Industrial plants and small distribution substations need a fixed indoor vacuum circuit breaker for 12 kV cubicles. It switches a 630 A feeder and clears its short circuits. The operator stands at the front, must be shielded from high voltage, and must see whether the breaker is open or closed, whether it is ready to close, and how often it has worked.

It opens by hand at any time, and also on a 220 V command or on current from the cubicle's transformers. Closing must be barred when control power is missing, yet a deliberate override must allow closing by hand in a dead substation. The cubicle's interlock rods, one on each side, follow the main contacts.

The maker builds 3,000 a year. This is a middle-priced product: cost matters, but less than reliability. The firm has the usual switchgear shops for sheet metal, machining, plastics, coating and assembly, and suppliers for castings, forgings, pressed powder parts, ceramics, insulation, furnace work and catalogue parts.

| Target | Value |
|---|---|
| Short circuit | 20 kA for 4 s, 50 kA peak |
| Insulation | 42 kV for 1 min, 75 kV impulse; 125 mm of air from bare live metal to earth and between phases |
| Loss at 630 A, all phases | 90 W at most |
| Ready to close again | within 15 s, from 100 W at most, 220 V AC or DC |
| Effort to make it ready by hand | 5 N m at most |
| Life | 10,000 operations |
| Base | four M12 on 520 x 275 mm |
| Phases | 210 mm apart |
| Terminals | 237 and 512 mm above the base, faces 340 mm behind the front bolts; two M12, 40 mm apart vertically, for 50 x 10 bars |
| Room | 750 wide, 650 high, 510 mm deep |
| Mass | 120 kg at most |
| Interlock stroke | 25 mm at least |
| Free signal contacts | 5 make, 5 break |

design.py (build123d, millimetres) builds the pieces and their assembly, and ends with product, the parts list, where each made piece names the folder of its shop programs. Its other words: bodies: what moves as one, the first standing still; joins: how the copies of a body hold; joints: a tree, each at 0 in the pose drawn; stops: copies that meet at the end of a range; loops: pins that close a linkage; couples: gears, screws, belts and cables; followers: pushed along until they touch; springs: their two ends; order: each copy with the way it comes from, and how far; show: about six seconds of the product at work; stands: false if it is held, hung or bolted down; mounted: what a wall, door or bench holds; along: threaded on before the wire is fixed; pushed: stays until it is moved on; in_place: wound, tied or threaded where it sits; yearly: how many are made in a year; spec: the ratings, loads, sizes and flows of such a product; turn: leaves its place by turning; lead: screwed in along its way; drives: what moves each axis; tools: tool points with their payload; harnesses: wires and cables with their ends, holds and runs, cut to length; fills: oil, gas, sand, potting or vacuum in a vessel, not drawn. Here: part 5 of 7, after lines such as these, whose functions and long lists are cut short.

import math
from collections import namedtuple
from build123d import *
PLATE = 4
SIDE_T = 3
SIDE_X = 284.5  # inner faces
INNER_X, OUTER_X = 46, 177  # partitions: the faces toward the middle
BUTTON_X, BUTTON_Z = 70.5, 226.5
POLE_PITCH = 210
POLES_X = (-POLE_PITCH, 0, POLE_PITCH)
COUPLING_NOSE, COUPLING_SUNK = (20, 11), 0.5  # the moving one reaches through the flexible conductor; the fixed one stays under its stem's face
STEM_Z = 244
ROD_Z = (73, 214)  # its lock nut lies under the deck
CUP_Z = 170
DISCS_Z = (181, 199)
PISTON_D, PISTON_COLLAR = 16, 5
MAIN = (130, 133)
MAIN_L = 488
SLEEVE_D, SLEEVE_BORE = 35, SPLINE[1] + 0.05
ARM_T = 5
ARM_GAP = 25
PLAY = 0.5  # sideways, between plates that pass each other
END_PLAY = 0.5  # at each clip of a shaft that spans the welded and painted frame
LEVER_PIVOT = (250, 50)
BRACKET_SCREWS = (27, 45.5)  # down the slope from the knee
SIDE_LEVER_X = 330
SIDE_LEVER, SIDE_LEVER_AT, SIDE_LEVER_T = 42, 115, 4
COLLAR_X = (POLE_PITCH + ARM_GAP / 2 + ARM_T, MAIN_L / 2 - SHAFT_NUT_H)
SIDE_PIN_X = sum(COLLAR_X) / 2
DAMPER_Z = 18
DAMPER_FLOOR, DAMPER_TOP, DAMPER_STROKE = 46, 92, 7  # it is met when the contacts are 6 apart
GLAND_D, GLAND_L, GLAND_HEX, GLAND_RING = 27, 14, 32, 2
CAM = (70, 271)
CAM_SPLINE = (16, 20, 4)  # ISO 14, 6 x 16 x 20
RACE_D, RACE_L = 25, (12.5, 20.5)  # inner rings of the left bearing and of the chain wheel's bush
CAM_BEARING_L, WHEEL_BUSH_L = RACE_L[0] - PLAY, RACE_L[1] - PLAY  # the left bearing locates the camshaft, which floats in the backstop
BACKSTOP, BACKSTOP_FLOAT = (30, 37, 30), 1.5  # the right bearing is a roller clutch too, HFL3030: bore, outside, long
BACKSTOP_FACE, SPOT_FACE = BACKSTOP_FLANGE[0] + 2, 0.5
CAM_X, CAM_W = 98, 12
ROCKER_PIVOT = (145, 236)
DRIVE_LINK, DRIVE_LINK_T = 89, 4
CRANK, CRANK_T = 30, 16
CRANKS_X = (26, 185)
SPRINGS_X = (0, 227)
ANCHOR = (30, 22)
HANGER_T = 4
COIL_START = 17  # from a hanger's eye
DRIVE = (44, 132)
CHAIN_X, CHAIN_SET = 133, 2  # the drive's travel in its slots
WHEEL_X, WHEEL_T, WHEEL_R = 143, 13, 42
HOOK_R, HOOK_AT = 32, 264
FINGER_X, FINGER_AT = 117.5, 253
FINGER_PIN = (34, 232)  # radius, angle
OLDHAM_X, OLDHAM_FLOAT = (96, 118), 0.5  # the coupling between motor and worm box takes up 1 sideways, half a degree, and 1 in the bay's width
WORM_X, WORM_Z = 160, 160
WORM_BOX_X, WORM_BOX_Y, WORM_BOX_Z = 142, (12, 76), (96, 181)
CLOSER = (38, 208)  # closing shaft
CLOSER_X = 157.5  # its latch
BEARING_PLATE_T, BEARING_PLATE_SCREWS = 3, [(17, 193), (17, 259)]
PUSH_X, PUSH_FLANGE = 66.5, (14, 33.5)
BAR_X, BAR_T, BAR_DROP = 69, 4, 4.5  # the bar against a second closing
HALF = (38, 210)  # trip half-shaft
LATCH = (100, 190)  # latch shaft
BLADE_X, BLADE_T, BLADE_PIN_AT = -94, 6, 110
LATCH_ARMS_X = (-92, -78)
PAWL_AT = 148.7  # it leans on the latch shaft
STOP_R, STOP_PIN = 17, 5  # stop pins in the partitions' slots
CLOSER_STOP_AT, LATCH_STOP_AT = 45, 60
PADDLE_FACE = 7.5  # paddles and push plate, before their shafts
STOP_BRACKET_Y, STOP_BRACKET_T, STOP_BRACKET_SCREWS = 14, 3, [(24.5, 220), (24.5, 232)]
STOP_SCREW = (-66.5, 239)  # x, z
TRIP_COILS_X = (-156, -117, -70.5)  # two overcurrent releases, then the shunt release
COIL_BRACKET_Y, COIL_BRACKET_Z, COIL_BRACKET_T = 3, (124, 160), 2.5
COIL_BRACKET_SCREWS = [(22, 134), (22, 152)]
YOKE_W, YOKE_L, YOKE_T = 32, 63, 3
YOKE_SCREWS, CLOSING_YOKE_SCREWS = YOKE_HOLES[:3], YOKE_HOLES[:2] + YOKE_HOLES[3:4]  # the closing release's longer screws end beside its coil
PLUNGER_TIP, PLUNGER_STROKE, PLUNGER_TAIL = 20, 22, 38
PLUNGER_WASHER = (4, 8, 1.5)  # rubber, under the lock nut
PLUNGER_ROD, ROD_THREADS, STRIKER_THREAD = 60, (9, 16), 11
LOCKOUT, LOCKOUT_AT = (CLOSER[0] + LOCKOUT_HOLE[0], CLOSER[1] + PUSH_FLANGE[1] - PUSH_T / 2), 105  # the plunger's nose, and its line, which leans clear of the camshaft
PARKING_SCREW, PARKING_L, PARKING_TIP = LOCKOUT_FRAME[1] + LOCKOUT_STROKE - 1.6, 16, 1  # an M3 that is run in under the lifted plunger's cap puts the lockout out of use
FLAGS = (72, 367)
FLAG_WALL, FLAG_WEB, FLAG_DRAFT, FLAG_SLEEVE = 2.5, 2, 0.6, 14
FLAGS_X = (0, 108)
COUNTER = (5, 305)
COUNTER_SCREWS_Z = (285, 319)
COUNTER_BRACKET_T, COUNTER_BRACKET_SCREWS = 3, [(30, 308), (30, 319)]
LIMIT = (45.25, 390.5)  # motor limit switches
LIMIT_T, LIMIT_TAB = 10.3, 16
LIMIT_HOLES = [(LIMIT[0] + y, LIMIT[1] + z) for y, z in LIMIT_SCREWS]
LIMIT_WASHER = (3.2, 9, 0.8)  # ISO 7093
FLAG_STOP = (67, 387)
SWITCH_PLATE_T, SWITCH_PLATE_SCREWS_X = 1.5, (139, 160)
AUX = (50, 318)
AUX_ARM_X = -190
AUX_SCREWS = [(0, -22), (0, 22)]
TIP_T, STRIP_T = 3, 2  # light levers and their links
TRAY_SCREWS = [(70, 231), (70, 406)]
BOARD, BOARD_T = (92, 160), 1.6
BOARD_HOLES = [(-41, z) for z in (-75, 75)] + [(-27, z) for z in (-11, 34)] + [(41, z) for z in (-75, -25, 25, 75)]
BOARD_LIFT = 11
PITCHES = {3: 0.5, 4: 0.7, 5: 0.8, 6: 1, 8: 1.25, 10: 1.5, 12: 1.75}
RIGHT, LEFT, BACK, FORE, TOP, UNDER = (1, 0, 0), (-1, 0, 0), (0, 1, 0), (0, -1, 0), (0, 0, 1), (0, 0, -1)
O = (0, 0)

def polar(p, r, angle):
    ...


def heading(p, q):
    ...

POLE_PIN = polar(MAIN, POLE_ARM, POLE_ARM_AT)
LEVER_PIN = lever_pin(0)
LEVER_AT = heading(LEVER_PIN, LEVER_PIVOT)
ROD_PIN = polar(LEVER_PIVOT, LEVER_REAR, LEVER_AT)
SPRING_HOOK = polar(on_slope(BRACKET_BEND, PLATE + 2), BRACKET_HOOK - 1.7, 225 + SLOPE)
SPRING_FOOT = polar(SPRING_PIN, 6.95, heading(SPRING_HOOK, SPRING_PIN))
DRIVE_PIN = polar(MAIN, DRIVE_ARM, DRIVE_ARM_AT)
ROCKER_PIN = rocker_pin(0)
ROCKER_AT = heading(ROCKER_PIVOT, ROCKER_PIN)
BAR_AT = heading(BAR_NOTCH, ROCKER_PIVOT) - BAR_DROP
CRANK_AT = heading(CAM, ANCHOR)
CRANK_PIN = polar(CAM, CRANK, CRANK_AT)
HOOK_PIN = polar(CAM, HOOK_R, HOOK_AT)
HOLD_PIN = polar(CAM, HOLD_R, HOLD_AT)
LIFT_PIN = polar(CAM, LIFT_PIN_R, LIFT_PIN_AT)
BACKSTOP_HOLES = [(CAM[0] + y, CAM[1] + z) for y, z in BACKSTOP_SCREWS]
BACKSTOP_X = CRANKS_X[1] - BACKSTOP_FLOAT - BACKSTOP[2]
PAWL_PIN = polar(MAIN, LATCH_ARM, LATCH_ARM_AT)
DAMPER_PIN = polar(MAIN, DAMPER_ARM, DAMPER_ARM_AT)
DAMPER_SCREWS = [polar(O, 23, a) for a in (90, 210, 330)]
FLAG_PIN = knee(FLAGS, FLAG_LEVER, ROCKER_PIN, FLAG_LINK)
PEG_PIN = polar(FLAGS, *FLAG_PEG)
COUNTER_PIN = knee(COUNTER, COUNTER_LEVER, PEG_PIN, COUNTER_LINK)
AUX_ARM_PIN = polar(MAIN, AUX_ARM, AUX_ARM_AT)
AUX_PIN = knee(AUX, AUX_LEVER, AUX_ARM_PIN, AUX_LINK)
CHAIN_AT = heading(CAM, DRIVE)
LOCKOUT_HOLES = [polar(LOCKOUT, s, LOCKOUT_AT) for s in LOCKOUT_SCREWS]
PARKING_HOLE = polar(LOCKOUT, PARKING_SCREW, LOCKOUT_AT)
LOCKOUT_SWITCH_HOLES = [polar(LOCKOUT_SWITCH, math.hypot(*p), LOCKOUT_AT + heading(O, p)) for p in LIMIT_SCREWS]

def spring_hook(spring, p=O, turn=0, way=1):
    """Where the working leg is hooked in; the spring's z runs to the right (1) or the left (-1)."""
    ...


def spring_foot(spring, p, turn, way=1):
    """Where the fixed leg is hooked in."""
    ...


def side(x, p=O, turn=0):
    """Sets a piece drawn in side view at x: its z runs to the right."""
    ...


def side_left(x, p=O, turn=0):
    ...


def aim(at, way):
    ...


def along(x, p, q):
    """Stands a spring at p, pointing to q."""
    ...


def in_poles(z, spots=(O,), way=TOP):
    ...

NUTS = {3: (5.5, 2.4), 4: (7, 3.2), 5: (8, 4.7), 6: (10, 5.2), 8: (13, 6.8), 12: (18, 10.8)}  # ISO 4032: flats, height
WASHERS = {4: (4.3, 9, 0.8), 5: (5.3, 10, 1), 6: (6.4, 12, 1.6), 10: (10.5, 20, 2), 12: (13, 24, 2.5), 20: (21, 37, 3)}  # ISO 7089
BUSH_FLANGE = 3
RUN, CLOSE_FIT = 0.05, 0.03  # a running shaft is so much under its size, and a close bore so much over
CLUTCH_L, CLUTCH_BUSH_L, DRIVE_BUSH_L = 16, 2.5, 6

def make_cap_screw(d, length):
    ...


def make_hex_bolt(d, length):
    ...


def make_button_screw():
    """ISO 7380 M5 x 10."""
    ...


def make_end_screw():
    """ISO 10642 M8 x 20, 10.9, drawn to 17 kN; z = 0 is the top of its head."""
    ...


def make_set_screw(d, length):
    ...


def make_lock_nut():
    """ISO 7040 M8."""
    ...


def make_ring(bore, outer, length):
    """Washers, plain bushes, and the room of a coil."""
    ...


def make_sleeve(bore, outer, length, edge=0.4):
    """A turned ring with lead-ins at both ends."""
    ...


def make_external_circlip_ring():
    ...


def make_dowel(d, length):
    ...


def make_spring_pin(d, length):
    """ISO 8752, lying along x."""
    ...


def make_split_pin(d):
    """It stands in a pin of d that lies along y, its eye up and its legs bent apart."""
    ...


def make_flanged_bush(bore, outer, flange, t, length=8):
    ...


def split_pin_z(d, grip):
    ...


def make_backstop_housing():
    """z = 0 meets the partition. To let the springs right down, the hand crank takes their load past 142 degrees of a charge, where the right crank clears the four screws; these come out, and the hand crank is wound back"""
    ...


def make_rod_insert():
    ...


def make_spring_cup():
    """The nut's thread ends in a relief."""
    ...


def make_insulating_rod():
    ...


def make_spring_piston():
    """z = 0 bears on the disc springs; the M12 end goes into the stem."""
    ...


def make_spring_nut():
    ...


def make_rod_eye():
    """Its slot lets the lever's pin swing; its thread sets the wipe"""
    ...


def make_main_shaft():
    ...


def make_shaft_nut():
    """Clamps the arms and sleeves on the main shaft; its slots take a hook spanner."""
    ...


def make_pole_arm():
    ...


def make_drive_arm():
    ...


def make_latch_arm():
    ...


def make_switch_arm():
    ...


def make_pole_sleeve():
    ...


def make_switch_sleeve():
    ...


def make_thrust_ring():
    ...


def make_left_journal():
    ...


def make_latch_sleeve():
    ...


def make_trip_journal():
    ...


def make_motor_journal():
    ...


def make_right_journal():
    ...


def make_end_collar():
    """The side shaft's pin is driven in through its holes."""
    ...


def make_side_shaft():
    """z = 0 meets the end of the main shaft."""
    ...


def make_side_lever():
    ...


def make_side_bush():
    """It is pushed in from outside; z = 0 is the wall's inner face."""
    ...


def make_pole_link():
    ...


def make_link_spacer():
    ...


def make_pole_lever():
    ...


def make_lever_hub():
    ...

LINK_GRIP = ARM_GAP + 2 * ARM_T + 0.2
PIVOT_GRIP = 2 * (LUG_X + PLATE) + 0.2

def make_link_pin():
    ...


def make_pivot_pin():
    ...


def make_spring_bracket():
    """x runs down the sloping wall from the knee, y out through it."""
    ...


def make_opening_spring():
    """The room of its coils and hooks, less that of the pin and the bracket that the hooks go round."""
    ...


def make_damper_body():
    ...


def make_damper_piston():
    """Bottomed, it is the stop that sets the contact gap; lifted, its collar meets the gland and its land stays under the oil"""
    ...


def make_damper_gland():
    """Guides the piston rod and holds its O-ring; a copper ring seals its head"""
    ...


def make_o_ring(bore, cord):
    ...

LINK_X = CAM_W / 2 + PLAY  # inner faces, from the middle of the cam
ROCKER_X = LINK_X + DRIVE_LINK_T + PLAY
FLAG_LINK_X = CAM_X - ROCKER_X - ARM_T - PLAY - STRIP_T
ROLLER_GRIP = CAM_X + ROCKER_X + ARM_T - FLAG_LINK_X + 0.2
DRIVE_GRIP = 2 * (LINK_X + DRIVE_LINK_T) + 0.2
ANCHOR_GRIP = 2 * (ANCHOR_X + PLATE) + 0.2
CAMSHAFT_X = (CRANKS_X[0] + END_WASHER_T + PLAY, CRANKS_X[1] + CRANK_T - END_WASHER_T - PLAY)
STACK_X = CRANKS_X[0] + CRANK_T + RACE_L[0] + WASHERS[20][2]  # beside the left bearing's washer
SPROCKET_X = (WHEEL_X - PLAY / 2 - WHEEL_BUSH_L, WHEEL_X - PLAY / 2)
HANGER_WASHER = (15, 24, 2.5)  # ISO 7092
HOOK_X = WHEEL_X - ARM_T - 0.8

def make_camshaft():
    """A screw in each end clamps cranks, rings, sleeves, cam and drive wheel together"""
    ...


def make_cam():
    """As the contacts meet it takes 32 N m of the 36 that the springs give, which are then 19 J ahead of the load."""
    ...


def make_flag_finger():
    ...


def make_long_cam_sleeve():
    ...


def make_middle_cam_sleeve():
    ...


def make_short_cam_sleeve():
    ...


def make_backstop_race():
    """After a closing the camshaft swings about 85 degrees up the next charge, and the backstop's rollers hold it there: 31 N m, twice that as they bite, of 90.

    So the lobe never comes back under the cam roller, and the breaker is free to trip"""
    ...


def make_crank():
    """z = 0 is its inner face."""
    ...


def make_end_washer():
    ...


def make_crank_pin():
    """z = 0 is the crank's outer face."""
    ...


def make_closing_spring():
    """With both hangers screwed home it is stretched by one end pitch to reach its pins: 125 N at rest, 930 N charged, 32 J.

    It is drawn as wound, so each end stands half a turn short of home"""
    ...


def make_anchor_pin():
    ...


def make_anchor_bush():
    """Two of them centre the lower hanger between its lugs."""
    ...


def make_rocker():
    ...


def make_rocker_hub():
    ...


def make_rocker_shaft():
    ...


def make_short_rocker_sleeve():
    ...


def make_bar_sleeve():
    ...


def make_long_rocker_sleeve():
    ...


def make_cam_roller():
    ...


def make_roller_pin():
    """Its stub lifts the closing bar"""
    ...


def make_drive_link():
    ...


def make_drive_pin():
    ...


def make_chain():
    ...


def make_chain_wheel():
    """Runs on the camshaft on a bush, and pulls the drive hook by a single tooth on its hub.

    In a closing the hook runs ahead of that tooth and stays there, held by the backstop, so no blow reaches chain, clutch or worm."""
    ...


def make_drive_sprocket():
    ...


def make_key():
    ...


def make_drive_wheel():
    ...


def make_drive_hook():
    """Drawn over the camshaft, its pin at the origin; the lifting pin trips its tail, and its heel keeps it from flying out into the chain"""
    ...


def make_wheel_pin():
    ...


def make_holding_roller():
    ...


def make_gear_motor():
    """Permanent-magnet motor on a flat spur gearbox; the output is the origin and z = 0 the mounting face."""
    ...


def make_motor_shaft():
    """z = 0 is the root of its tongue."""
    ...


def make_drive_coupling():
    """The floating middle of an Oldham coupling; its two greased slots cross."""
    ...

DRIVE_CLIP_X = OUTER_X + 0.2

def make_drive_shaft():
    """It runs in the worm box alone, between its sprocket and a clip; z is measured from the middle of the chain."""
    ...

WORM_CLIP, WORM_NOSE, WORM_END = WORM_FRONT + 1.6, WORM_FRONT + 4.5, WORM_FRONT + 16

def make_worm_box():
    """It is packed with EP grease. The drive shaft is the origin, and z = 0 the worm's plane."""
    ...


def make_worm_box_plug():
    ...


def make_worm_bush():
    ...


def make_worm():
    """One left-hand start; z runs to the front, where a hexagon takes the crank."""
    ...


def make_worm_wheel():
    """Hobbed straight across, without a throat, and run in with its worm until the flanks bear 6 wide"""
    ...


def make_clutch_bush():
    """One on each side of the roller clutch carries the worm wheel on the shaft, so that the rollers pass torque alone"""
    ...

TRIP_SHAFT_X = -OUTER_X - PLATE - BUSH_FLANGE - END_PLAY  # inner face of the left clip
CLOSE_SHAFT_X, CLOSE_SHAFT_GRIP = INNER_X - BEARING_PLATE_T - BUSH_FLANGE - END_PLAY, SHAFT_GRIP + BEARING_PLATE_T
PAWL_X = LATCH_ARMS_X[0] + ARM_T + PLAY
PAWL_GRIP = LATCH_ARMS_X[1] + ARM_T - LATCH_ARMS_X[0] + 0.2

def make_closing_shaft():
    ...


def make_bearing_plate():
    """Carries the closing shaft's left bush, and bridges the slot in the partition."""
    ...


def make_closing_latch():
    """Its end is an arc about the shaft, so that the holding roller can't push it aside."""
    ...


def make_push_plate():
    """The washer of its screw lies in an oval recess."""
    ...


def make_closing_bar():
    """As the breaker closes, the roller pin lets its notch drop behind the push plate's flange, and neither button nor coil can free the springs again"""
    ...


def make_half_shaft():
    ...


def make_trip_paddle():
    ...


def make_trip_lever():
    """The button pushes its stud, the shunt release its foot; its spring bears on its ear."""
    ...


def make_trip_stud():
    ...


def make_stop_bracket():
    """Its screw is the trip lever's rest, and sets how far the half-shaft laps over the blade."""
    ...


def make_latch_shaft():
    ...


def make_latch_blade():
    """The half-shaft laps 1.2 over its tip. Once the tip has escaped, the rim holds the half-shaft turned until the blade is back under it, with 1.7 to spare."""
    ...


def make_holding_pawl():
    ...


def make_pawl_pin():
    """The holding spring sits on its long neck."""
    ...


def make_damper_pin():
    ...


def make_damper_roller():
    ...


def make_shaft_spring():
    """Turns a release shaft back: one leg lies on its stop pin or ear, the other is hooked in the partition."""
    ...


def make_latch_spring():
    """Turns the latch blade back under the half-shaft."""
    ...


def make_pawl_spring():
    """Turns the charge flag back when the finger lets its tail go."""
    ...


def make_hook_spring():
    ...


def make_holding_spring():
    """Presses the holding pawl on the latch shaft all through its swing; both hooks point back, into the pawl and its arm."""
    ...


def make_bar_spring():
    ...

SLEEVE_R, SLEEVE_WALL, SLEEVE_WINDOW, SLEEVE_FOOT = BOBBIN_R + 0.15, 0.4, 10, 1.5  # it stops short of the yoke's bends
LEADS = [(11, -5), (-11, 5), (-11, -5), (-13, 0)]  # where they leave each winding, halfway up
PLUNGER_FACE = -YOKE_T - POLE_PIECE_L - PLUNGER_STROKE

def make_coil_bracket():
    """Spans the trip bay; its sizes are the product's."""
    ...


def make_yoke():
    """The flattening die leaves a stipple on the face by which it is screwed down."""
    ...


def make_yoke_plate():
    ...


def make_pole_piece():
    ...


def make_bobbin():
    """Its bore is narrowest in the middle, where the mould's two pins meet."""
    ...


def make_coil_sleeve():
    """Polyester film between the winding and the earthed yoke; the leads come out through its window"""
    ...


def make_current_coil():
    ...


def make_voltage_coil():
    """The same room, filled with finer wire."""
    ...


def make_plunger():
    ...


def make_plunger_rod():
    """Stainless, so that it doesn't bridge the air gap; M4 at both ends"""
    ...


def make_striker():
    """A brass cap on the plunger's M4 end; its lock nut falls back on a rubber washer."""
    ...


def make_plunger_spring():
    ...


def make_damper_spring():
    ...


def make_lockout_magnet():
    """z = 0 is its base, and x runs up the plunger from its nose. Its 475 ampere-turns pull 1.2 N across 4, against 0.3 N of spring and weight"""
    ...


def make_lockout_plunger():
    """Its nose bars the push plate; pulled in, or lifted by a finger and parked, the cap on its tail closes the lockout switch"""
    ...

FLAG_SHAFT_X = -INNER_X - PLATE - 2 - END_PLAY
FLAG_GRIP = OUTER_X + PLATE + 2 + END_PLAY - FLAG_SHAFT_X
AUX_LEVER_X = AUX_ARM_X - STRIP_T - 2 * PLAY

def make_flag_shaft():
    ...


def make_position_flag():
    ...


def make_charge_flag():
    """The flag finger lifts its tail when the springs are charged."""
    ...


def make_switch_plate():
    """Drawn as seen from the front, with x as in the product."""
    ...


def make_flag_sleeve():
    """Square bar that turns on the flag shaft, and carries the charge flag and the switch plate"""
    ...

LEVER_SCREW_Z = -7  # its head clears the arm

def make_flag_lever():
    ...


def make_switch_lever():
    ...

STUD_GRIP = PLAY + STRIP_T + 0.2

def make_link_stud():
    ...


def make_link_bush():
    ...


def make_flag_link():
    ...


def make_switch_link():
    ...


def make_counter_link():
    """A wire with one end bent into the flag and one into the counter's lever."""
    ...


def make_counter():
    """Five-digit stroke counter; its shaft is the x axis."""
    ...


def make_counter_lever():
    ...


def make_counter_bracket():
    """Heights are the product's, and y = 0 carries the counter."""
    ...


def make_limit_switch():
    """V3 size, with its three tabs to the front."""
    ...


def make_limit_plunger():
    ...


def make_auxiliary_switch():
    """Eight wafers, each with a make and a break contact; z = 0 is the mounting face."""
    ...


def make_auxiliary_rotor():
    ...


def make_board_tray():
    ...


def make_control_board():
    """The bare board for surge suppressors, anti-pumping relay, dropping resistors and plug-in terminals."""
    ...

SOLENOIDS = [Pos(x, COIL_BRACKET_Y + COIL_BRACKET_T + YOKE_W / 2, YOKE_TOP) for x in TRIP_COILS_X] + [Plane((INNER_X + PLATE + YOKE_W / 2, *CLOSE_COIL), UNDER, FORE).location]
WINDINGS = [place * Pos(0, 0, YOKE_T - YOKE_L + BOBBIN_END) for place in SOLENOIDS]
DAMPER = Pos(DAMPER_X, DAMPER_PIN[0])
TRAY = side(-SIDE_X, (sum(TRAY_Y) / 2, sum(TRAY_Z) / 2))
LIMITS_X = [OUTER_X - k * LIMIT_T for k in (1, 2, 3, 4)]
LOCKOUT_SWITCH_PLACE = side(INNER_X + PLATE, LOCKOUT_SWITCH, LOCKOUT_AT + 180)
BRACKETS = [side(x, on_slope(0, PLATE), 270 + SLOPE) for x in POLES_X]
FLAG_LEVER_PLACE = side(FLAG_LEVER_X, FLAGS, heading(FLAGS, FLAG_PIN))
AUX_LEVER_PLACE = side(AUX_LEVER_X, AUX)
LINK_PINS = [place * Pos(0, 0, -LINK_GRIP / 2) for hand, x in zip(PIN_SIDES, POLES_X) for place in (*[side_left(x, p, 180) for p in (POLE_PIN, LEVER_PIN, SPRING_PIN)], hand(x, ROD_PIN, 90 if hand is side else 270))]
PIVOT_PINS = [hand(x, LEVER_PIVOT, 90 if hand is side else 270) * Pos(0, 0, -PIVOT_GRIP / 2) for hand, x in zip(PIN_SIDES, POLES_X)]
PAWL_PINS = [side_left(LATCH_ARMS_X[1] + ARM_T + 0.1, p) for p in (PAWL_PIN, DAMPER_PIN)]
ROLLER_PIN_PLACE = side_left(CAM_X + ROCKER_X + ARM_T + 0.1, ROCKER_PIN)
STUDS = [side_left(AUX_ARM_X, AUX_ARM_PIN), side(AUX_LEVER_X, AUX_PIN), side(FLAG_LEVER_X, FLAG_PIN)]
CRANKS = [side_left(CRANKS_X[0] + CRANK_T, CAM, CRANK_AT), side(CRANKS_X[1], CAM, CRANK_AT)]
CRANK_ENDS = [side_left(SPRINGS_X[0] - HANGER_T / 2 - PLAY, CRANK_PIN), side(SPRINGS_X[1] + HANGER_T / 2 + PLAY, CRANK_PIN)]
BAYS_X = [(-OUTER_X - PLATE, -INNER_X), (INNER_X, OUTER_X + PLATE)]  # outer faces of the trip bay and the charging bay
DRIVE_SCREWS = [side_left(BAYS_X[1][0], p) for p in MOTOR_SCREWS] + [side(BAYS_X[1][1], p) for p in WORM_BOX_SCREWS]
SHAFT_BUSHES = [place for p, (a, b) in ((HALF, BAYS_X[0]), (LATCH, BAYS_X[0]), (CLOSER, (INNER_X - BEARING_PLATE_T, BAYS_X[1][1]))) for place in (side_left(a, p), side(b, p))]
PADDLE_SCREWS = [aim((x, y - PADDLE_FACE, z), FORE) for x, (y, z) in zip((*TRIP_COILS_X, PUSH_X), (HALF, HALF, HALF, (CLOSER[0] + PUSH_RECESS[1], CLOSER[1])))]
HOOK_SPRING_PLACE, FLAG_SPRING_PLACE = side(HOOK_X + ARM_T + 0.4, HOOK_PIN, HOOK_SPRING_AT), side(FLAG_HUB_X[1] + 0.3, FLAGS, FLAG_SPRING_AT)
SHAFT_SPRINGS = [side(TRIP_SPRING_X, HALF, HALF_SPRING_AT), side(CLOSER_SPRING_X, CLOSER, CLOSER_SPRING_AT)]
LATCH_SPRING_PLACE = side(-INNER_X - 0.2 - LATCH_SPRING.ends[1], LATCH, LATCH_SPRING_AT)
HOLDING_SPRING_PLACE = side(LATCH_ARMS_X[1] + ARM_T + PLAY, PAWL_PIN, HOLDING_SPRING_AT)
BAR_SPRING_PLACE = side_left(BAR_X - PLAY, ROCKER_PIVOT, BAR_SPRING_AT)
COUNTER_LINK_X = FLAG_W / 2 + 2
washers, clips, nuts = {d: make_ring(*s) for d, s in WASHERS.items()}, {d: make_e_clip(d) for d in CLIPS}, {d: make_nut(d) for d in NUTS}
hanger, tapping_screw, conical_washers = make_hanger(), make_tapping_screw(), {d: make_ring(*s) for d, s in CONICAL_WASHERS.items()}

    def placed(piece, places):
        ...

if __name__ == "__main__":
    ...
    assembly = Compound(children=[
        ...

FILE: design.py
        *placed(nuts[12], in_poles(STEM_Z - COUPLING_NOSE[1], way=UNDER) + in_poles(ROD_Z[0], way=UNDER)),  # Rod nut
        *placed(make_spring_piston(), in_poles(DISCS_Z[1])),  # Spring piston
        *placed(make_ring(16.3, 31.5, DISCS_Z[1] - DISCS_Z[0]), in_poles(DISCS_Z[0])),  # Contact spring
        *placed(make_spring_nut(), in_poles(DISCS_Z[1] + PISTON_COLLAR)),  # Spring nut
        *placed(make_spring_cup(), in_poles(CUP_Z)),  # Spring cup
        *placed(make_insulating_rod(), in_poles(ROD_Z[0])),  # Insulating rod
        *placed(make_rod_insert(), in_poles(ROD_Z[0])),  # Rod insert
        *placed(make_rod_eye(), in_poles(ROD_PIN[1])),  # Rod eye

        side(0, MAIN) * make_main_shaft(),  # Main shaft-1
        *placed(make_ring(SLEEVE_D, 42, 20), [place for a, b in BAYS_X for place in (side(a, MAIN), side_left(b, MAIN))]),  # Main bearing
        *placed(make_pole_arm(), [side(x + u, MAIN) for x in POLES_X for u in (-ARM_GAP / 2 - ARM_T, ARM_GAP / 2)]),  # Pole arm
        *placed(make_pole_sleeve(), [side(x - ARM_GAP / 2, MAIN) for x in POLES_X]),  # Pole sleeve
        side(ARM_GAP / 2 + ARM_T - POLE_PITCH, MAIN) * make_switch_sleeve(),  # Switch sleeve-1
        side(AUX_ARM_X, MAIN) * make_switch_arm(),  # Switch arm-1
        *placed(make_thrust_ring(), [side(AUX_ARM_X + TIP_T, MAIN), side(BAYS_X[1][1] + PLAY, MAIN), side_left(POLE_PITCH - ARM_GAP / 2 - ARM_T, MAIN)]),  # Thrust ring
        side_left(LATCH_ARMS_X[0], MAIN) * make_left_journal(),  # Left journal-1
        *placed(make_latch_arm(), [side(x, MAIN) for x in LATCH_ARMS_X]),  # Latch arm
        side_left(LATCH_ARMS_X[1], MAIN) * make_latch_sleeve(),  # Latch sleeve-1
        side(LATCH_ARMS_X[1] + ARM_T, MAIN) * make_trip_journal(),  # Trip journal-1
        side_left(CAM_X - CAM_W / 2, MAIN) * make_motor_journal(),  # Motor journal-1
        side(CAM_X - CAM_W / 2, MAIN) * make_drive_arm(),  # Drive arm-1
        side(CAM_X + CAM_W / 2, MAIN) * make_right_journal(),  # Right journal-1
        *placed(make_end_collar(), [side_left(-COLLAR_X[0], MAIN), side(COLLAR_X[0], MAIN)]),  # End collar
        *placed(make_shaft_nut(), [side_left(-COLLAR_X[1], MAIN, 30), side(COLLAR_X[1], MAIN, 30)]),  # Shaft nut
        *placed(make_side_shaft(), [side_left(-MAIN_L / 2, MAIN), side(MAIN_L / 2, MAIN)]),  # Side shaft
        *placed(make_side_lever(), [side_left(-SIDE_LEVER_X, MAIN, SIDE_LEVER_AT), side(SIDE_LEVER_X, MAIN, SIDE_LEVER_AT)]),  # Side lever
        *placed(make_spring_pin(5, 26), [side(s * SIDE_PIN_X, MAIN, 90) for s in (-1, 1)]),  # Side pin
        *placed(make_side_bush(), [side(-SIDE_X, MAIN), side_left(SIDE_X, MAIN)]),  # Side bush
        *placed(make_pole_link(), [side(x + u, POLE_PIN, heading(POLE_PIN, LEVER_PIN)) for x in POLES_X for u in (PLAY - ARM_GAP / 2, ARM_GAP / 2 - PLAY - ARM_T)]),  # Pole link
        *placed(make_link_spacer(), [side(x + PLAY + ARM_T - ARM_GAP / 2, p) for x in POLES_X for p in (POLE_PIN, LEVER_PIN)]),  # Link spacer
        *placed(make_pole_lever(), [side(x + u, LEVER_PIVOT, LEVER_AT) for x in POLES_X for u in (-ARM_GAP / 2 - ARM_T, ARM_GAP / 2)]),  # Pole lever
        *placed(make_lever_hub(), [side(x - ARM_GAP / 2, LEVER_PIVOT) for x in POLES_X]),  # Lever hub
        *placed(make_link_pin(), LINK_PINS),  # Link pin
        *[place * Pos(0, 0, LINK_GRIP) * washers[10] for place in LINK_PINS],  # Link washer
        *placed(make_split_pin(10), [place * aim((0, 0, split_pin_z(10, LINK_GRIP)), BACK) for place in LINK_PINS]),  # Link split pin
        *placed(make_pivot_pin(), PIVOT_PINS),  # Pivot pin
        *[place * Pos(0, 0, PIVOT_GRIP) * washers[12] for place in PIVOT_PINS],  # Pivot washer
        *placed(make_split_pin(12), [place * aim((0, 0, split_pin_z(12, PIVOT_GRIP)), BACK) for place in PIVOT_PINS]),  # Pivot split pin
        *placed(make_spring_bracket(), BRACKETS),  # Spring bracket
        *placed(make_hex_bolt(8, 20), [place * aim((s, PLATE, 0), BACK) for place in BRACKETS for s in BRACKET_SCREWS]),  # Bracket bolt
        *[place * aim((s, -3, 0), FORE) * Rot(0, 0, 30) * nuts[8] for place in BRACKETS for s in BRACKET_SCREWS],  # Bracket nut
        *placed(make_opening_spring(), [along(x, SPRING_FOOT, SPRING_HOOK) for x in POLES_X]),  # Opening spring
        DAMPER * Pos(0, 0, DAMPER_Z) * make_damper_body(),  # Damper body-1
        DAMPER * Pos(0, 0, DAMPER_Z + 8) * make_damper_spring(),  # Damper spring-1
        DAMPER * Pos(0, 0, DAMPER_FLOOR) * make_damper_piston(),  # Damper piston-1
        DAMPER * Pos(0, 0, DAMPER_TOP) * make_ring(GLAND_D + 0.3, GLAND_HEX, GLAND_RING),  # Gland ring-1
        DAMPER * Pos(0, 0, DAMPER_TOP + GLAND_RING) * make_damper_gland(),  # Damper gland-1
        DAMPER * Pos(0, 0, DAMPER_TOP + GLAND_RING - 6) * make_o_ring(11.5, 2),  # Damper seal-1
        *placed(make_cap_screw(6, 16), [DAMPER * Pos(*p, DAMPER_Z + 8) for p in DAMPER_SCREWS]),  # Damper screw

        side(CAMSHAFT_X[0], CAM, CRANK_AT) * make_camshaft(),  # Camshaft-1
        side(CRANKS_X[0] + CRANK_T + PLAY / 2, CAM) * make_ring(RACE_D, 32, CAM_BEARING_L),  # Cam bearing-1
        side(CRANKS_X[0] + CRANK_T, CAM) * make_sleeve(CAM_SPLINE[1], RACE_D, RACE_L[0], 0.3),  # Inner ring-1
        side_left(STACK_X, CAM) * washers[20],  # Cam washer-1
        side(OUTER_X + SPOT_FACE, CAM) * make_backstop_housing(),  # Backstop housing-1
        *placed(make_button_screw(), [side(BAYS_X[1][1], p) for p in BACKSTOP_HOLES]),  # Backstop screw
        side(BACKSTOP_X, CAM) * make_ring(*BACKSTOP),  # Backstop-1
        side_left(CRANKS_X[1], CAM, CRANK_AT) * make_backstop_race(),  # Backstop race-1
        side(CAM_X - CAM_W / 2, CAM) * make_cam(),  # Cam-1
        side_left(CAM_X - CAM_W / 2, CAM) * make_long_cam_sleeve(),  # Long cam sleeve-1
        side(CAM_X + CAM_W / 2, CAM) * make_middle_cam_sleeve(),  # Middle cam sleeve-1
        side(FINGER_X + STRIP_T, CAM) * make_short_cam_sleeve(),  # Short cam sleeve-1
        side(FINGER_X, CAM) * make_flag_finger(),  # Flag finger-1
        side_left(FINGER_X + STRIP_T, polar(CAM, *FINGER_PIN)) * make_dowel(5, 26),  # Finger pin-1
        side(CHAIN_X, CAM) * make_chain_wheel(),  # Chain wheel-1
        side(SPROCKET_X[0], CAM) * make_ring(RACE_D, 28, WHEEL_BUSH_L),  # Wheel bush-1
        side_left(WHEEL_X, CAM) * make_sleeve(CAM_SPLINE[1], RACE_D, RACE_L[1], 0.3),  # Wheel ring-1
        side(WHEEL_X, CAM) * make_drive_wheel(),  # Drive wheel-1
        side(HOOK_X + 0.3, HOOK_PIN) * make_dowel(8, 18),  # Hook pin-1
        side(HOOK_X, HOOK_PIN, HOOK_AT - 90) * make_drive_hook(),  # Drive hook-1
        side(WHEEL_X + WHEEL_T, HOLD_PIN) * make_wheel_pin(),  # Wheel pin-1
        side(WHEEL_X + WHEEL_T + PLAY, HOLD_PIN) * make_holding_roller(),  # Holding roller-1
        side_left(BAYS_X[1][1] + 1.5, LIFT_PIN) * make_dowel(6, 45),  # Lifting pin-1
        *placed(make_crank(), CRANKS),  # Crank
        *placed(make_end_washer(), [place * Pos(0, 0, CRANK_T) for place in CRANKS]),  # End washer
        *placed(make_end_screw(), [place * Pos(0, 0, CRANK_T) for place in CRANKS]),  # End screw
        *placed(make_crank_pin(), [place * Pos(CRANK, 0, CRANK_T) for place in CRANKS]),  # Crank pin
        *placed(make_ring(*HANGER_WASHER), [place * Pos(0, 0, -HANGER_T - 2 * PLAY - HANGER_WASHER[2]) for place in CRANK_ENDS]),  # Hanger washer
        *placed(make_ring(8.4, 24, 2), CRANK_ENDS),  # Crank washer
        *placed(make_lock_nut(), [place * Pos(0, 0, 2) for place in CRANK_ENDS]),  # Crank nut
        *[place * hanger for x in SPRINGS_X for place in (side_left(x + HANGER_T / 2, CRANK_PIN, CRANK_AT), side(x - HANGER_T / 2, ANCHOR, CRANK_AT - 180))],  # Hanger
        *placed(make_closing_spring(), [along(x, polar(ANCHOR, -COIL_START, CRANK_AT), CRANK_PIN) for x in SPRINGS_X]),  # Closing spring
        *placed(make_anchor_bush(), [place for x in SPRINGS_X for place in (side_left(x, ANCHOR), side(x, ANCHOR))]),  # Anchor bush
        *placed(make_anchor_pin(), [side(x - ANCHOR_GRIP / 2, ANCHOR) for x in SPRINGS_X]),  # Anchor pin
        *[side(x + ANCHOR_GRIP / 2, ANCHOR) * clips[8] for x in SPRINGS_X],  # Anchor clip
        side(INNER_X - END_PLAY, ROCKER_PIVOT) * make_rocker_shaft(),  # Rocker shaft-1
        *placed(clips[9], [side_left(BAYS_X[1][0] - END_PLAY, ROCKER_PIVOT), side(BAYS_X[1][1] + END_PLAY, ROCKER_PIVOT)]),  # Rocker clip
        side(INNER_X + PLATE + 0.1, ROCKER_PIVOT) * make_bar_sleeve(),  # Bar sleeve-1
        BAR_SPRING_PLACE * make_bar_spring(),  # Bar spring-1
        side(BAR_X, ROCKER_PIVOT, BAR_AT) * make_closing_bar(),  # Closing bar-1
        side(BAR_X + BAR_T + 0.1, ROCKER_PIVOT) * make_short_rocker_sleeve(),  # Short rocker sleeve-1
        side_left(OUTER_X - END_PLAY, ROCKER_PIVOT) * make_long_rocker_sleeve(),  # Long rocker sleeve-1
        side(CAM_X - ROCKER_X, ROCKER_PIVOT) * make_rocker_hub(),  # Rocker hub-1
        *placed(make_rocker(), [side(CAM_X + u, ROCKER_PIVOT, ROCKER_AT) for u in (-ROCKER_X - ARM_T, ROCKER_X)]),  # Rocker
        side(CAM_X - CAM_W / 2, ROCKER_PIN) * make_cam_roller(),  # Cam roller-1
        ROLLER_PIN_PLACE * make_roller_pin(),  # Roller pin-1
        *placed(make_drive_link(), [side(CAM_X + u, ROCKER_PIN, heading(ROCKER_PIN, DRIVE_PIN)) for u in (-LINK_X - DRIVE_LINK_T, LINK_X)]),  # Drive link
        side_left(CAM_X + DRIVE_GRIP / 2, DRIVE_PIN) * make_drive_pin(),  # Drive pin-1
        *placed(clips[9], [ROLLER_PIN_PLACE * Pos(0, 0, ROLLER_GRIP), side_left(CAM_X - DRIVE_GRIP / 2, DRIVE_PIN)]),  # Drive clip

        side(CHAIN_X, CAM, CHAIN_AT) * make_chain(),  # Chain-1
        side(CHAIN_X, DRIVE) * make_drive_sprocket(),  # Drive sprocket-1
        side(CHAIN_X, DRIVE) * make_key(),  # Key-1
        side(INNER_X + PLATE, DRIVE) * make_gear_motor(),  # Gear motor-1
        side(OLDHAM_X[0] - OLDHAM_FLOAT, DRIVE) * make_motor_shaft(),  # Motor shaft-1
        side(OLDHAM_X[0], DRIVE) * make_drive_coupling(),  # Drive coupling-1
        side(CHAIN_X, DRIVE) * make_drive_shaft(),  # Drive shaft-1
        side(DRIVE_CLIP_X, DRIVE) * clips[12],  # Drive shaft clip-1
        *placed(washers[6], DRIVE_SCREWS),  # Drive washer
        *placed(make_hex_bolt(6, 16), [place * Pos(0, 0, WASHERS[6][2]) for place in DRIVE_SCREWS]),  # Drive screw
        side(WORM_X, DRIVE) * make_worm_box(),  # Worm box-1
        side_left(OUTER_X, DRIVE) * make_worm_box_plug(),  # Worm box plug-1
        *placed(make_ring(16 + CLOSE_FIT, 22, DRIVE_BUSH_L), [side(WORM_BOX_X + 1, DRIVE), side_left(OUTER_X - 0.2, DRIVE)]),  # Drive bush
        side(WORM_X, DRIVE) * make_worm_wheel(),  # Worm wheel-1
        side(WORM_X - CLUTCH_L / 2, DRIVE) * make_ring(16, 22, CLUTCH_L),  # Roller clutch-1
        *placed(make_clutch_bush(), [side_left(WORM_X - CLUTCH_L / 2, DRIVE), side(WORM_X + CLUTCH_L / 2, DRIVE)]),  # Clutch bush
        aim((WORM_X, DRIVE[0], WORM_Z), FORE) * make_worm(),  # Worm-1
        aim((WORM_X, WORM_BOX_Y[0], WORM_Z), FORE) * make_worm_bush(),  # Worm bush-1
        aim((WORM_X, WORM_BOX_Y[0] + 51, WORM_Z), FORE) * make_flanged_bush(12, 14, 20, 1, 9),  # Worm tail bush-1
        aim((WORM_X, DRIVE[0] - WORM_CLIP - 0.05, WORM_Z), FORE) * Rot(0, 0, -90) * make_external_circlip_ring(),  # Worm circlip-1

        side(INNER_X - BEARING_PLATE_T, CLOSER) * make_bearing_plate(),  # Bearing plate-1
        *placed(make_cap_screw(4, 12), [side_left(INNER_X - BEARING_PLATE_T, p) for p in BEARING_PLATE_SCREWS]),  # Bearing plate screw
        *[side(INNER_X + PLATE, p) * nuts[4] for p in BEARING_PLATE_SCREWS],  # Bearing plate nut
        *placed(make_flanged_bush(12, 18, 24, BUSH_FLANGE), SHAFT_BUSHES),  # Shaft bush
        *[place * Pos(0, 0, BUSH_FLANGE + END_PLAY) * clips[9] for place in SHAFT_BUSHES],  # Shaft clip
        *placed(make_shaft_spring(), SHAFT_SPRINGS),  # Shaft spring
        HOOK_SPRING_PLACE * make_hook_spring(),  # Hook spring-1
        FLAG_SPRING_PLACE * make_pawl_spring(),  # Pawl spring-1
        LATCH_SPRING_PLACE * make_latch_spring(),  # Latch spring-1
        HOLDING_SPRING_PLACE * make_holding_spring(),  # Holding spring-1
        side(CLOSE_SHAFT_X, CLOSER) * make_closing_shaft(),  # Closing shaft-1
        side(CLOSER_X, CLOSER) * make_closing_latch(),  # Closing latch-1
        side(CLOSER_X + 5, CLOSER, CLOSER_STOP_AT + 90) * make_spring_pin(4, 20),  # Closing latch pin-1
        side(CLOSER_X, polar(CLOSER, STOP_R, CLOSER_STOP_AT)) * make_dowel(STOP_PIN, 24),  # Closing stop pin-1
        side(PUSH_X, CLOSER) * make_push_plate(),  # Push plate-1
        side(TRIP_SHAFT_X, HALF) * make_half_shaft(),  # Half shaft-1
        *placed(make_trip_paddle(), [side(x, HALF) for x in TRIP_COILS_X[:2]]),  # Trip paddle
        side(TRIP_COILS_X[2], HALF) * make_trip_lever(),  # Trip lever-1
        aim((-BUTTON_X, HALF[0] - PADDLE_FACE, BUTTON_Z), FORE) * make_trip_stud(),  # Trip stud-1

        make_stop_bracket(),  # Stop bracket-1
        *placed(make_cap_screw(4, 8), [side(-INNER_X, p) for p in STOP_BRACKET_SCREWS]),  # Stop bracket screw
        aim((STOP_SCREW[0], HALF[0] - PADDLE_FACE - 20, STOP_SCREW[1]), FORE) * make_set_screw(4, 20),  # Stop screw-1
        aim((STOP_SCREW[0], STOP_BRACKET_Y, STOP_SCREW[1]), FORE) * nuts[4],  # Stop nut-1
        *placed(washers[5], PADDLE_SCREWS),  # Paddle washer
        *placed(make_cap_screw(5, 12), [place * Pos(0, 0, WASHERS[5][2]) for place in PADDLE_SCREWS]),  # Paddle screw
        side(TRIP_SHAFT_X, LATCH) * make_latch_shaft(),  # Latch shaft-1
        side(BLADE_X, LATCH) * make_latch_blade(),  # Latch blade-1
        side(BLADE_X + BLADE_T / 2, LATCH, BLADE_PIN_AT) * make_spring_pin(3, 24),  # Blade pin-1
        side(BLADE_X, polar(LATCH, STOP_R, LATCH_STOP_AT)) * make_dowel(STOP_PIN, 50),  # Latch stop pin-1
        side(PAWL_X, PAWL_PIN, PAWL_AT) * make_holding_pawl(),  # Holding pawl-1
        side(PAWL_X, DAMPER_PIN) * make_damper_roller(),  # Damper roller-1
        PAWL_PINS[0] * make_pawl_pin(),  # Pawl pin-1
        PAWL_PINS[1] * make_damper_pin(),  # Damper pin-1
        *[place * Pos(0, 0, PAWL_GRIP) * clips[6] for place in PAWL_PINS],  # Pawl clip

        make_coil_bracket(),  # Coil bracket-1
        *placed(make_cap_screw(4, 8), [place for p in COIL_BRACKET_SCREWS for place in (side_left(BAYS_X[0][0], p), side(BAYS_X[0][1], p))]),  # Coil bracket screw
        *placed(make_yoke(), SOLENOIDS),  # Yoke
        *placed(make_yoke_plate(), SOLENOIDS),  # Yoke plate
        *placed(make_pole_piece(), SOLENOIDS),  # Pole piece
        *placed(make_bobbin(), [place * Pos(0, 0, YOKE_T - YOKE_L) for place in SOLENOIDS]),  # Bobbin
        *placed(make_current_coil(), WINDINGS[:2]),  # Current coil
        *placed(make_voltage_coil(), WINDINGS[2:]),  # Voltage coil
        *placed(make_coil_sleeve(), [place * Pos(0, 0, YOKE_T - YOKE_L + SLEEVE_FOOT) * Rot(0, 0, heading(O, p)) for place, p in zip(SOLENOIDS, LEADS)]),  # Coil sleeve
        *placed(make_plunger(), SOLENOIDS),  # Plunger
        *placed(make_plunger_rod(), [place * Pos(0, 0, PLUNGER_FACE + 1 - ROD_THREADS[0]) for place in SOLENOIDS]),  # Plunger rod
        *placed(make_ring(*PLUNGER_WASHER), SOLENOIDS),  # Plunger washer
        *placed(nuts[4], [place * Pos(0, 0, PLUNGER_WASHER[2]) for place in SOLENOIDS]),  # Plunger nut
        *placed(make_striker(), [place * Pos(0, 0, PLUNGER_WASHER[2] + NUTS[4][1]) for place in SOLENOIDS]),  # Striker
        *placed(make_plunger_spring(), [place * Pos(0, 0, -YOKE_L - PLUNGER_TAIL) for place in SOLENOIDS]),  # Plunger spring
        *[place * aim((x, -YOKE_W / 2 - t, z), FORE) * washers[4] for place, (t, screws) in zip(SOLENOIDS, 3 * [(COIL_BRACKET_T, YOKE_SCREWS)] + [(PLATE, CLOSING_YOKE_SCREWS)]) for x, z in screws],  # Yoke washer
        *placed(make_cap_screw(4, 6), [place * aim((x, -YOKE_W / 2 - COIL_BRACKET_T - WASHERS[4][2], z), FORE) for place in SOLENOIDS[:3] for x, z in YOKE_SCREWS]),  # Yoke screw
        *placed(make_cap_screw(4, 8), [SOLENOIDS[3] * aim((x, -YOKE_W / 2 - PLATE - WASHERS[4][2], z), FORE) for x, z in CLOSING_YOKE_SCREWS]),  # Closing yoke screw
        side(INNER_X + PLATE, LOCKOUT, LOCKOUT_AT) * make_lockout_magnet(),  # Lockout magnet-1
        side(INNER_X + PLATE, LOCKOUT, LOCKOUT_AT) * make_lockout_plunger(),  # Lockout plunger-1
        *placed(make_cap_screw(3, 8), [side_left(INNER_X, p) for p in LOCKOUT_HOLES]),  # Lockout screw
        LOCKOUT_SWITCH_PLACE * make_limit_switch(),  # Lockout switch-1
        LOCKOUT_SWITCH_PLACE * make_limit_plunger(),  # Lockout switch plunger-1
        *placed(make_cap_screw(3, 20), [side_left(INNER_X, p) for p in LOCKOUT_SWITCH_HOLES]),  # Lockout switch screw
        *[side(INNER_X + PLATE + LIMIT_T, p) * nuts[3] for p in LOCKOUT_SWITCH_HOLES],  # Lockout switch nut
        side_left(INNER_X + PLATE + PARKING_TIP - PARKING_L, PARKING_HOLE) * make_cap_screw(3, PARKING_L),  # Parking screw-1
        side_left(INNER_X, PARKING_HOLE) * nuts[3],  # Parking nut-1

        side(FLAG_SHAFT_X, FLAGS) * make_flag_shaft(),  # Flag shaft-1
        *placed(make_flanged_bush(8, 12, 16, 2), [side_left(-INNER_X - PLATE, FLAGS), side_left(INNER_X, FLAGS), side(OUTER_X + PLATE, FLAGS)]),  # Flag bush
        *placed(clips[6], [side_left(FLAG_SHAFT_X, FLAGS), side(FLAG_SHAFT_X + FLAG_GRIP, FLAGS)]),  # Flag clip
        side(FLAGS_X[0], FLAGS) * make_position_flag(),  # Position flag-1
        side(FLAGS_X[0], FLAGS, 90) * make_spring_pin(3, 16),  # Flag pin-1
        side(FLAGS_X[1], FLAGS) * make_charge_flag(),  # Charge flag-1
        side(FLAGS_X[1], FLAGS) * make_flag_sleeve(),  # Flag sleeve-1
        aim((FLAGS_X[1], FLAGS[0] + FLAG_SLEEVE / 2 + FLAG_WALL, FLAGS[1]), BACK) * make_cap_screw(3, 5),  # Flag screw-1
        side_left(BAYS_X[1][1], FLAG_STOP) * make_dowel(4, 16),  # Flag stop pin-1
        aim((0, FLAGS[0] - FLAG_SLEEVE / 2, FLAGS[1]), FORE) * make_switch_plate(),  # Switch plate-1
        *placed(make_cap_screw(3, 4), [aim((x, FLAGS[0] - FLAG_SLEEVE / 2 - SWITCH_PLATE_T, FLAGS[1]), FORE) for x in SWITCH_PLATE_SCREWS_X]),  # Switch plate screw
        FLAG_LEVER_PLACE * make_flag_lever(),  # Flag lever-1
        AUX_LEVER_PLACE * make_switch_lever(),  # Switch lever-1
        *placed(make_cap_screw(4, 20), [place * aim((0, 7, LEVER_SCREW_Z), BACK) for place in (FLAG_LEVER_PLACE, AUX_LEVER_PLACE)]),  # Lever screw
        *[place * aim((0, -7, LEVER_SCREW_Z), FORE) * nuts[4] for place in (FLAG_LEVER_PLACE, AUX_LEVER_PLACE)],  # Lever nut
        *placed(make_link_stud(), STUDS),  # Link stud
        *placed(make_link_bush(), [place * Pos(0, 0, PLAY) for place in STUDS]),  # Link bush
        *[place * Pos(0, 0, STUD_GRIP) * clips[4] for place in STUDS],  # Stud clip
        side(FLAG_LINK_X, ROCKER_PIN, heading(ROCKER_PIN, FLAG_PIN)) * make_flag_link(),  # Flag link-1
        side(AUX_LEVER_X + PLAY, AUX_ARM_PIN, heading(AUX_ARM_PIN, AUX_PIN)) * make_switch_link(),  # Switch link-1
        Pos(0, *COUNTER) * make_counter(),  # Counter-1
        side(0, COUNTER, heading(COUNTER, COUNTER_PIN)) * make_counter_lever(),  # Counter lever-1
        side(COUNTER_LINK_X, PEG_PIN, heading(PEG_PIN, COUNTER_PIN)) * make_counter_link(),  # Counter link-1
        Pos(0, COUNTER[0] + 9) * make_counter_bracket(),  # Counter bracket-1
        *placed(make_cap_screw(3, 4), [aim((0, COUNTER[0] + 8, z), FORE) for z in COUNTER_SCREWS_Z]),  # Counter screw
        *placed(make_cap_screw(4, 8), [side_left(-INNER_X - PLATE, p) for p in COUNTER_BRACKET_SCREWS]),  # Counter bracket screw
        *placed(make_limit_switch(), [side(x, LIMIT) for x in LIMITS_X]),  # Limit switch
        *placed(make_limit_plunger(), [side(x, LIMIT) for x in LIMITS_X]),  # Limit plunger
        *placed(make_cap_screw(3, 50), [side_left(LIMITS_X[-1], p) for p in LIMIT_HOLES]),  # Limit screw
        *placed(make_ring(*LIMIT_WASHER), [side(BAYS_X[1][1], p) for p in LIMIT_HOLES]),  # Limit washer
        *[side(BAYS_X[1][1] + LIMIT_WASHER[2], p) * nuts[3] for p in LIMIT_HOLES],  # Limit nut
        side(-OUTER_X, AUX) * make_auxiliary_switch(),  # Auxiliary switch-1
        side(-OUTER_X, AUX) * make_auxiliary_rotor(),  # Auxiliary rotor-1
        *placed(make_cap_screw(4, 12), [side_left(BAYS_X[0][0], (AUX[0] + y, AUX[1] + z)) for y, z in AUX_SCREWS]),  # Auxiliary screw
        TRAY * make_board_tray(),  # Board tray-1
        *placed(make_cap_screw(4, 12), [side_left(-SIDE_X - SIDE_T, p) for p in TRAY_SCREWS]),  # Tray screw
        TRAY * Pos(0, 0, BOARD_LIFT) * make_control_board(),  # Control board-1
        *[TRAY * Pos(*p, BOARD_LIFT + BOARD_T) * tapping_screw for p in BOARD_HOLES],  # Board screw
    ])


# Product

FRAME_GREY, COVER_GREY, POLE_RED = "#c5d0d6 paint", "#ccd4d5 paint", "#862013 plastic"
ZINC, YELLOW, BLACK, SILVER = "zinc steel", "yellow zinc, brass-coloured", "blackened steel", "silver"
S235, DC01, CASE, FREE = "mild steel S235", "steel DC01", "case-hardening steel 16MnCr5", "free-cutting steel 11SMnPb30"
LINED = "mild steel strip with sintered bronze and PTFE lining"
POLES = (1, 2, 3)
PINS_FROM = {1: LEFT, 2: LEFT, 3: RIGHT}
RELEASES = ("overcurrent release 1", "overcurrent release 2", "shunt release", "closing release")
COILS = ("Current coil-1", "Current coil-2", "Voltage coil-1", "Voltage coil-2")
WALLS = ["Left wall-1", "Right wall-1"]
PARTITIONS = ["Switch partition-1", "Trip partition-1", "Motor partition-1", "Worm partition-1"]


def made(material, finish, *names):
    return {name: {"folder": name.lower().replace(" ", "_"), "material": material, "finish": finish} for name in names}


def standard(size, *names, finish=ZINC):
    return {name: {"bought": size, "finish": finish} for name in names}


def unit(name, material, finish, grams, **more):
    return {"bought": name, "material": material, "finish": finish, "grams": grams, **more}


def thread(d, start, end, male=False, pitch=None):
    return {"male": male, "d": d, "pitch": pitch or PITCHES[d], "from": start, "to": end}


def screwed(name, material, finish, d, z, male=False, pitch=None):
    return {name: {**made(material, finish, name)[name], "threads": [thread(d, (0, 0, z[0]), (0, 0, z[1]), male, pitch)]}}


def spring_pin(d, length, grams):
    return unit(f"slotted spring pin ISO 8752 {d} x {length}, heavy duty", "spring steel", "oiled spring steel", grams)


def hard_pin(d, length, grams):
    return unit(f"hardened dowel pin {d} m6 x {length}, steel, ISO 8734", "bearing steel 100Cr6", "bright steel", grams)


def first(*names):
    return nth(1, *names)


def nth(k, *names):
    return [f"{name}-{k}" for name in names]


def lot(name, size, k=1):
    """The k-th lot of so many copies."""
    return [f"{name}-{size * (k - 1) + n + 1}" for n in range(size)]


def put(copies, way=None, travel=60):
    return {"put": [copies] if isinstance(copies, str) else copies, **({"from": way, "travel": travel} if way else {})}


def put_by(copies, *path):
    return {**put(copies), "path": path}


def slant(angle):
    return (0, *polar(O, 1, angle))


def each(copies, way, travel=60):
    return [put(copy, way, travel) for copy in copies]


def group(name, *steps):
    return {"group": name, "steps": steps}


def hinge(name, on, x, p, way=RIGHT, **more):
    return {"name": name, "type": "hinge", "on": on, "moves": name, "at": (x, *p), "axis": way, **more}


def slide(name, on, at, way, stroke, **more):
    return {"name": name, "type": "slide", "on": on, "moves": name, "at": at, "axis": way, "range": [0, stroke], **more}


def pinned(a, b, x, p, **more):
    return {"between": [a, b], "at": (x, *p), "axis": RIGHT, **more}


def spring(copy, a, start, b, end):
    return {"copy": copy, "from": [a, start], "to": [b, end]}


def spot(place, x=0, y=0, z=0):
    return tuple((place * Pos(x, y, z)).position)


def wound(copy, sizes, place, on, moves):
    """A torsion spring, from its fixed hook to where its working leg bears."""
    hook_end, foot_end = sizes.ends
    bears = (*spring_hook(sizes), hook_end + 1) if hook_end else (STOP_R, sizes.r, sizes.wire / 2)
    return spring(copy, on, spot(place, *spring_foot(sizes, O, 0), foot_end - math.copysign(1, foot_end)), moves, spot(place, *bears))


def pin_sets(kind, numbers):
    """Clevis pins, their washers and their split pins."""
    return [[f"{kind} {name}-{n}" for n in numbers] for name in ("pin", "washer", "split pin")]


def pin_steps(kind, numbers, pin_way, washer_way, eye):
    pins, washers, split_pins = pin_sets(kind, numbers)
    return [put_by(pins, *pin_way), put_by(washers, *washer_way), put(split_pins, eye, 22)]


def base_pin_steps(kind, number, k):
    """Under the deck: the outer pins go in through the side walls; the rest of a pivot comes from the open front, and of a rod's joint through the floor's window."""
    s = PINS_FROM[k][0]
    if kind == "Pivot":
        middle, washer = [(149 * s, 0, 0), (0, -400, 0)], [(-35 * s, 0, 0), (0, -300, 0)]
    else:
        middle, washer = [(47 * s, 0, 0), (0, 25, 0), (-40 * s, 0, 0), (0, 0, -80)], [(-15 * s, 0, 0), (0, 0, -80)]
    return pin_steps(kind, [number], middle if k == 2 else [(149 * s, 0, 0)], washer, FORE)
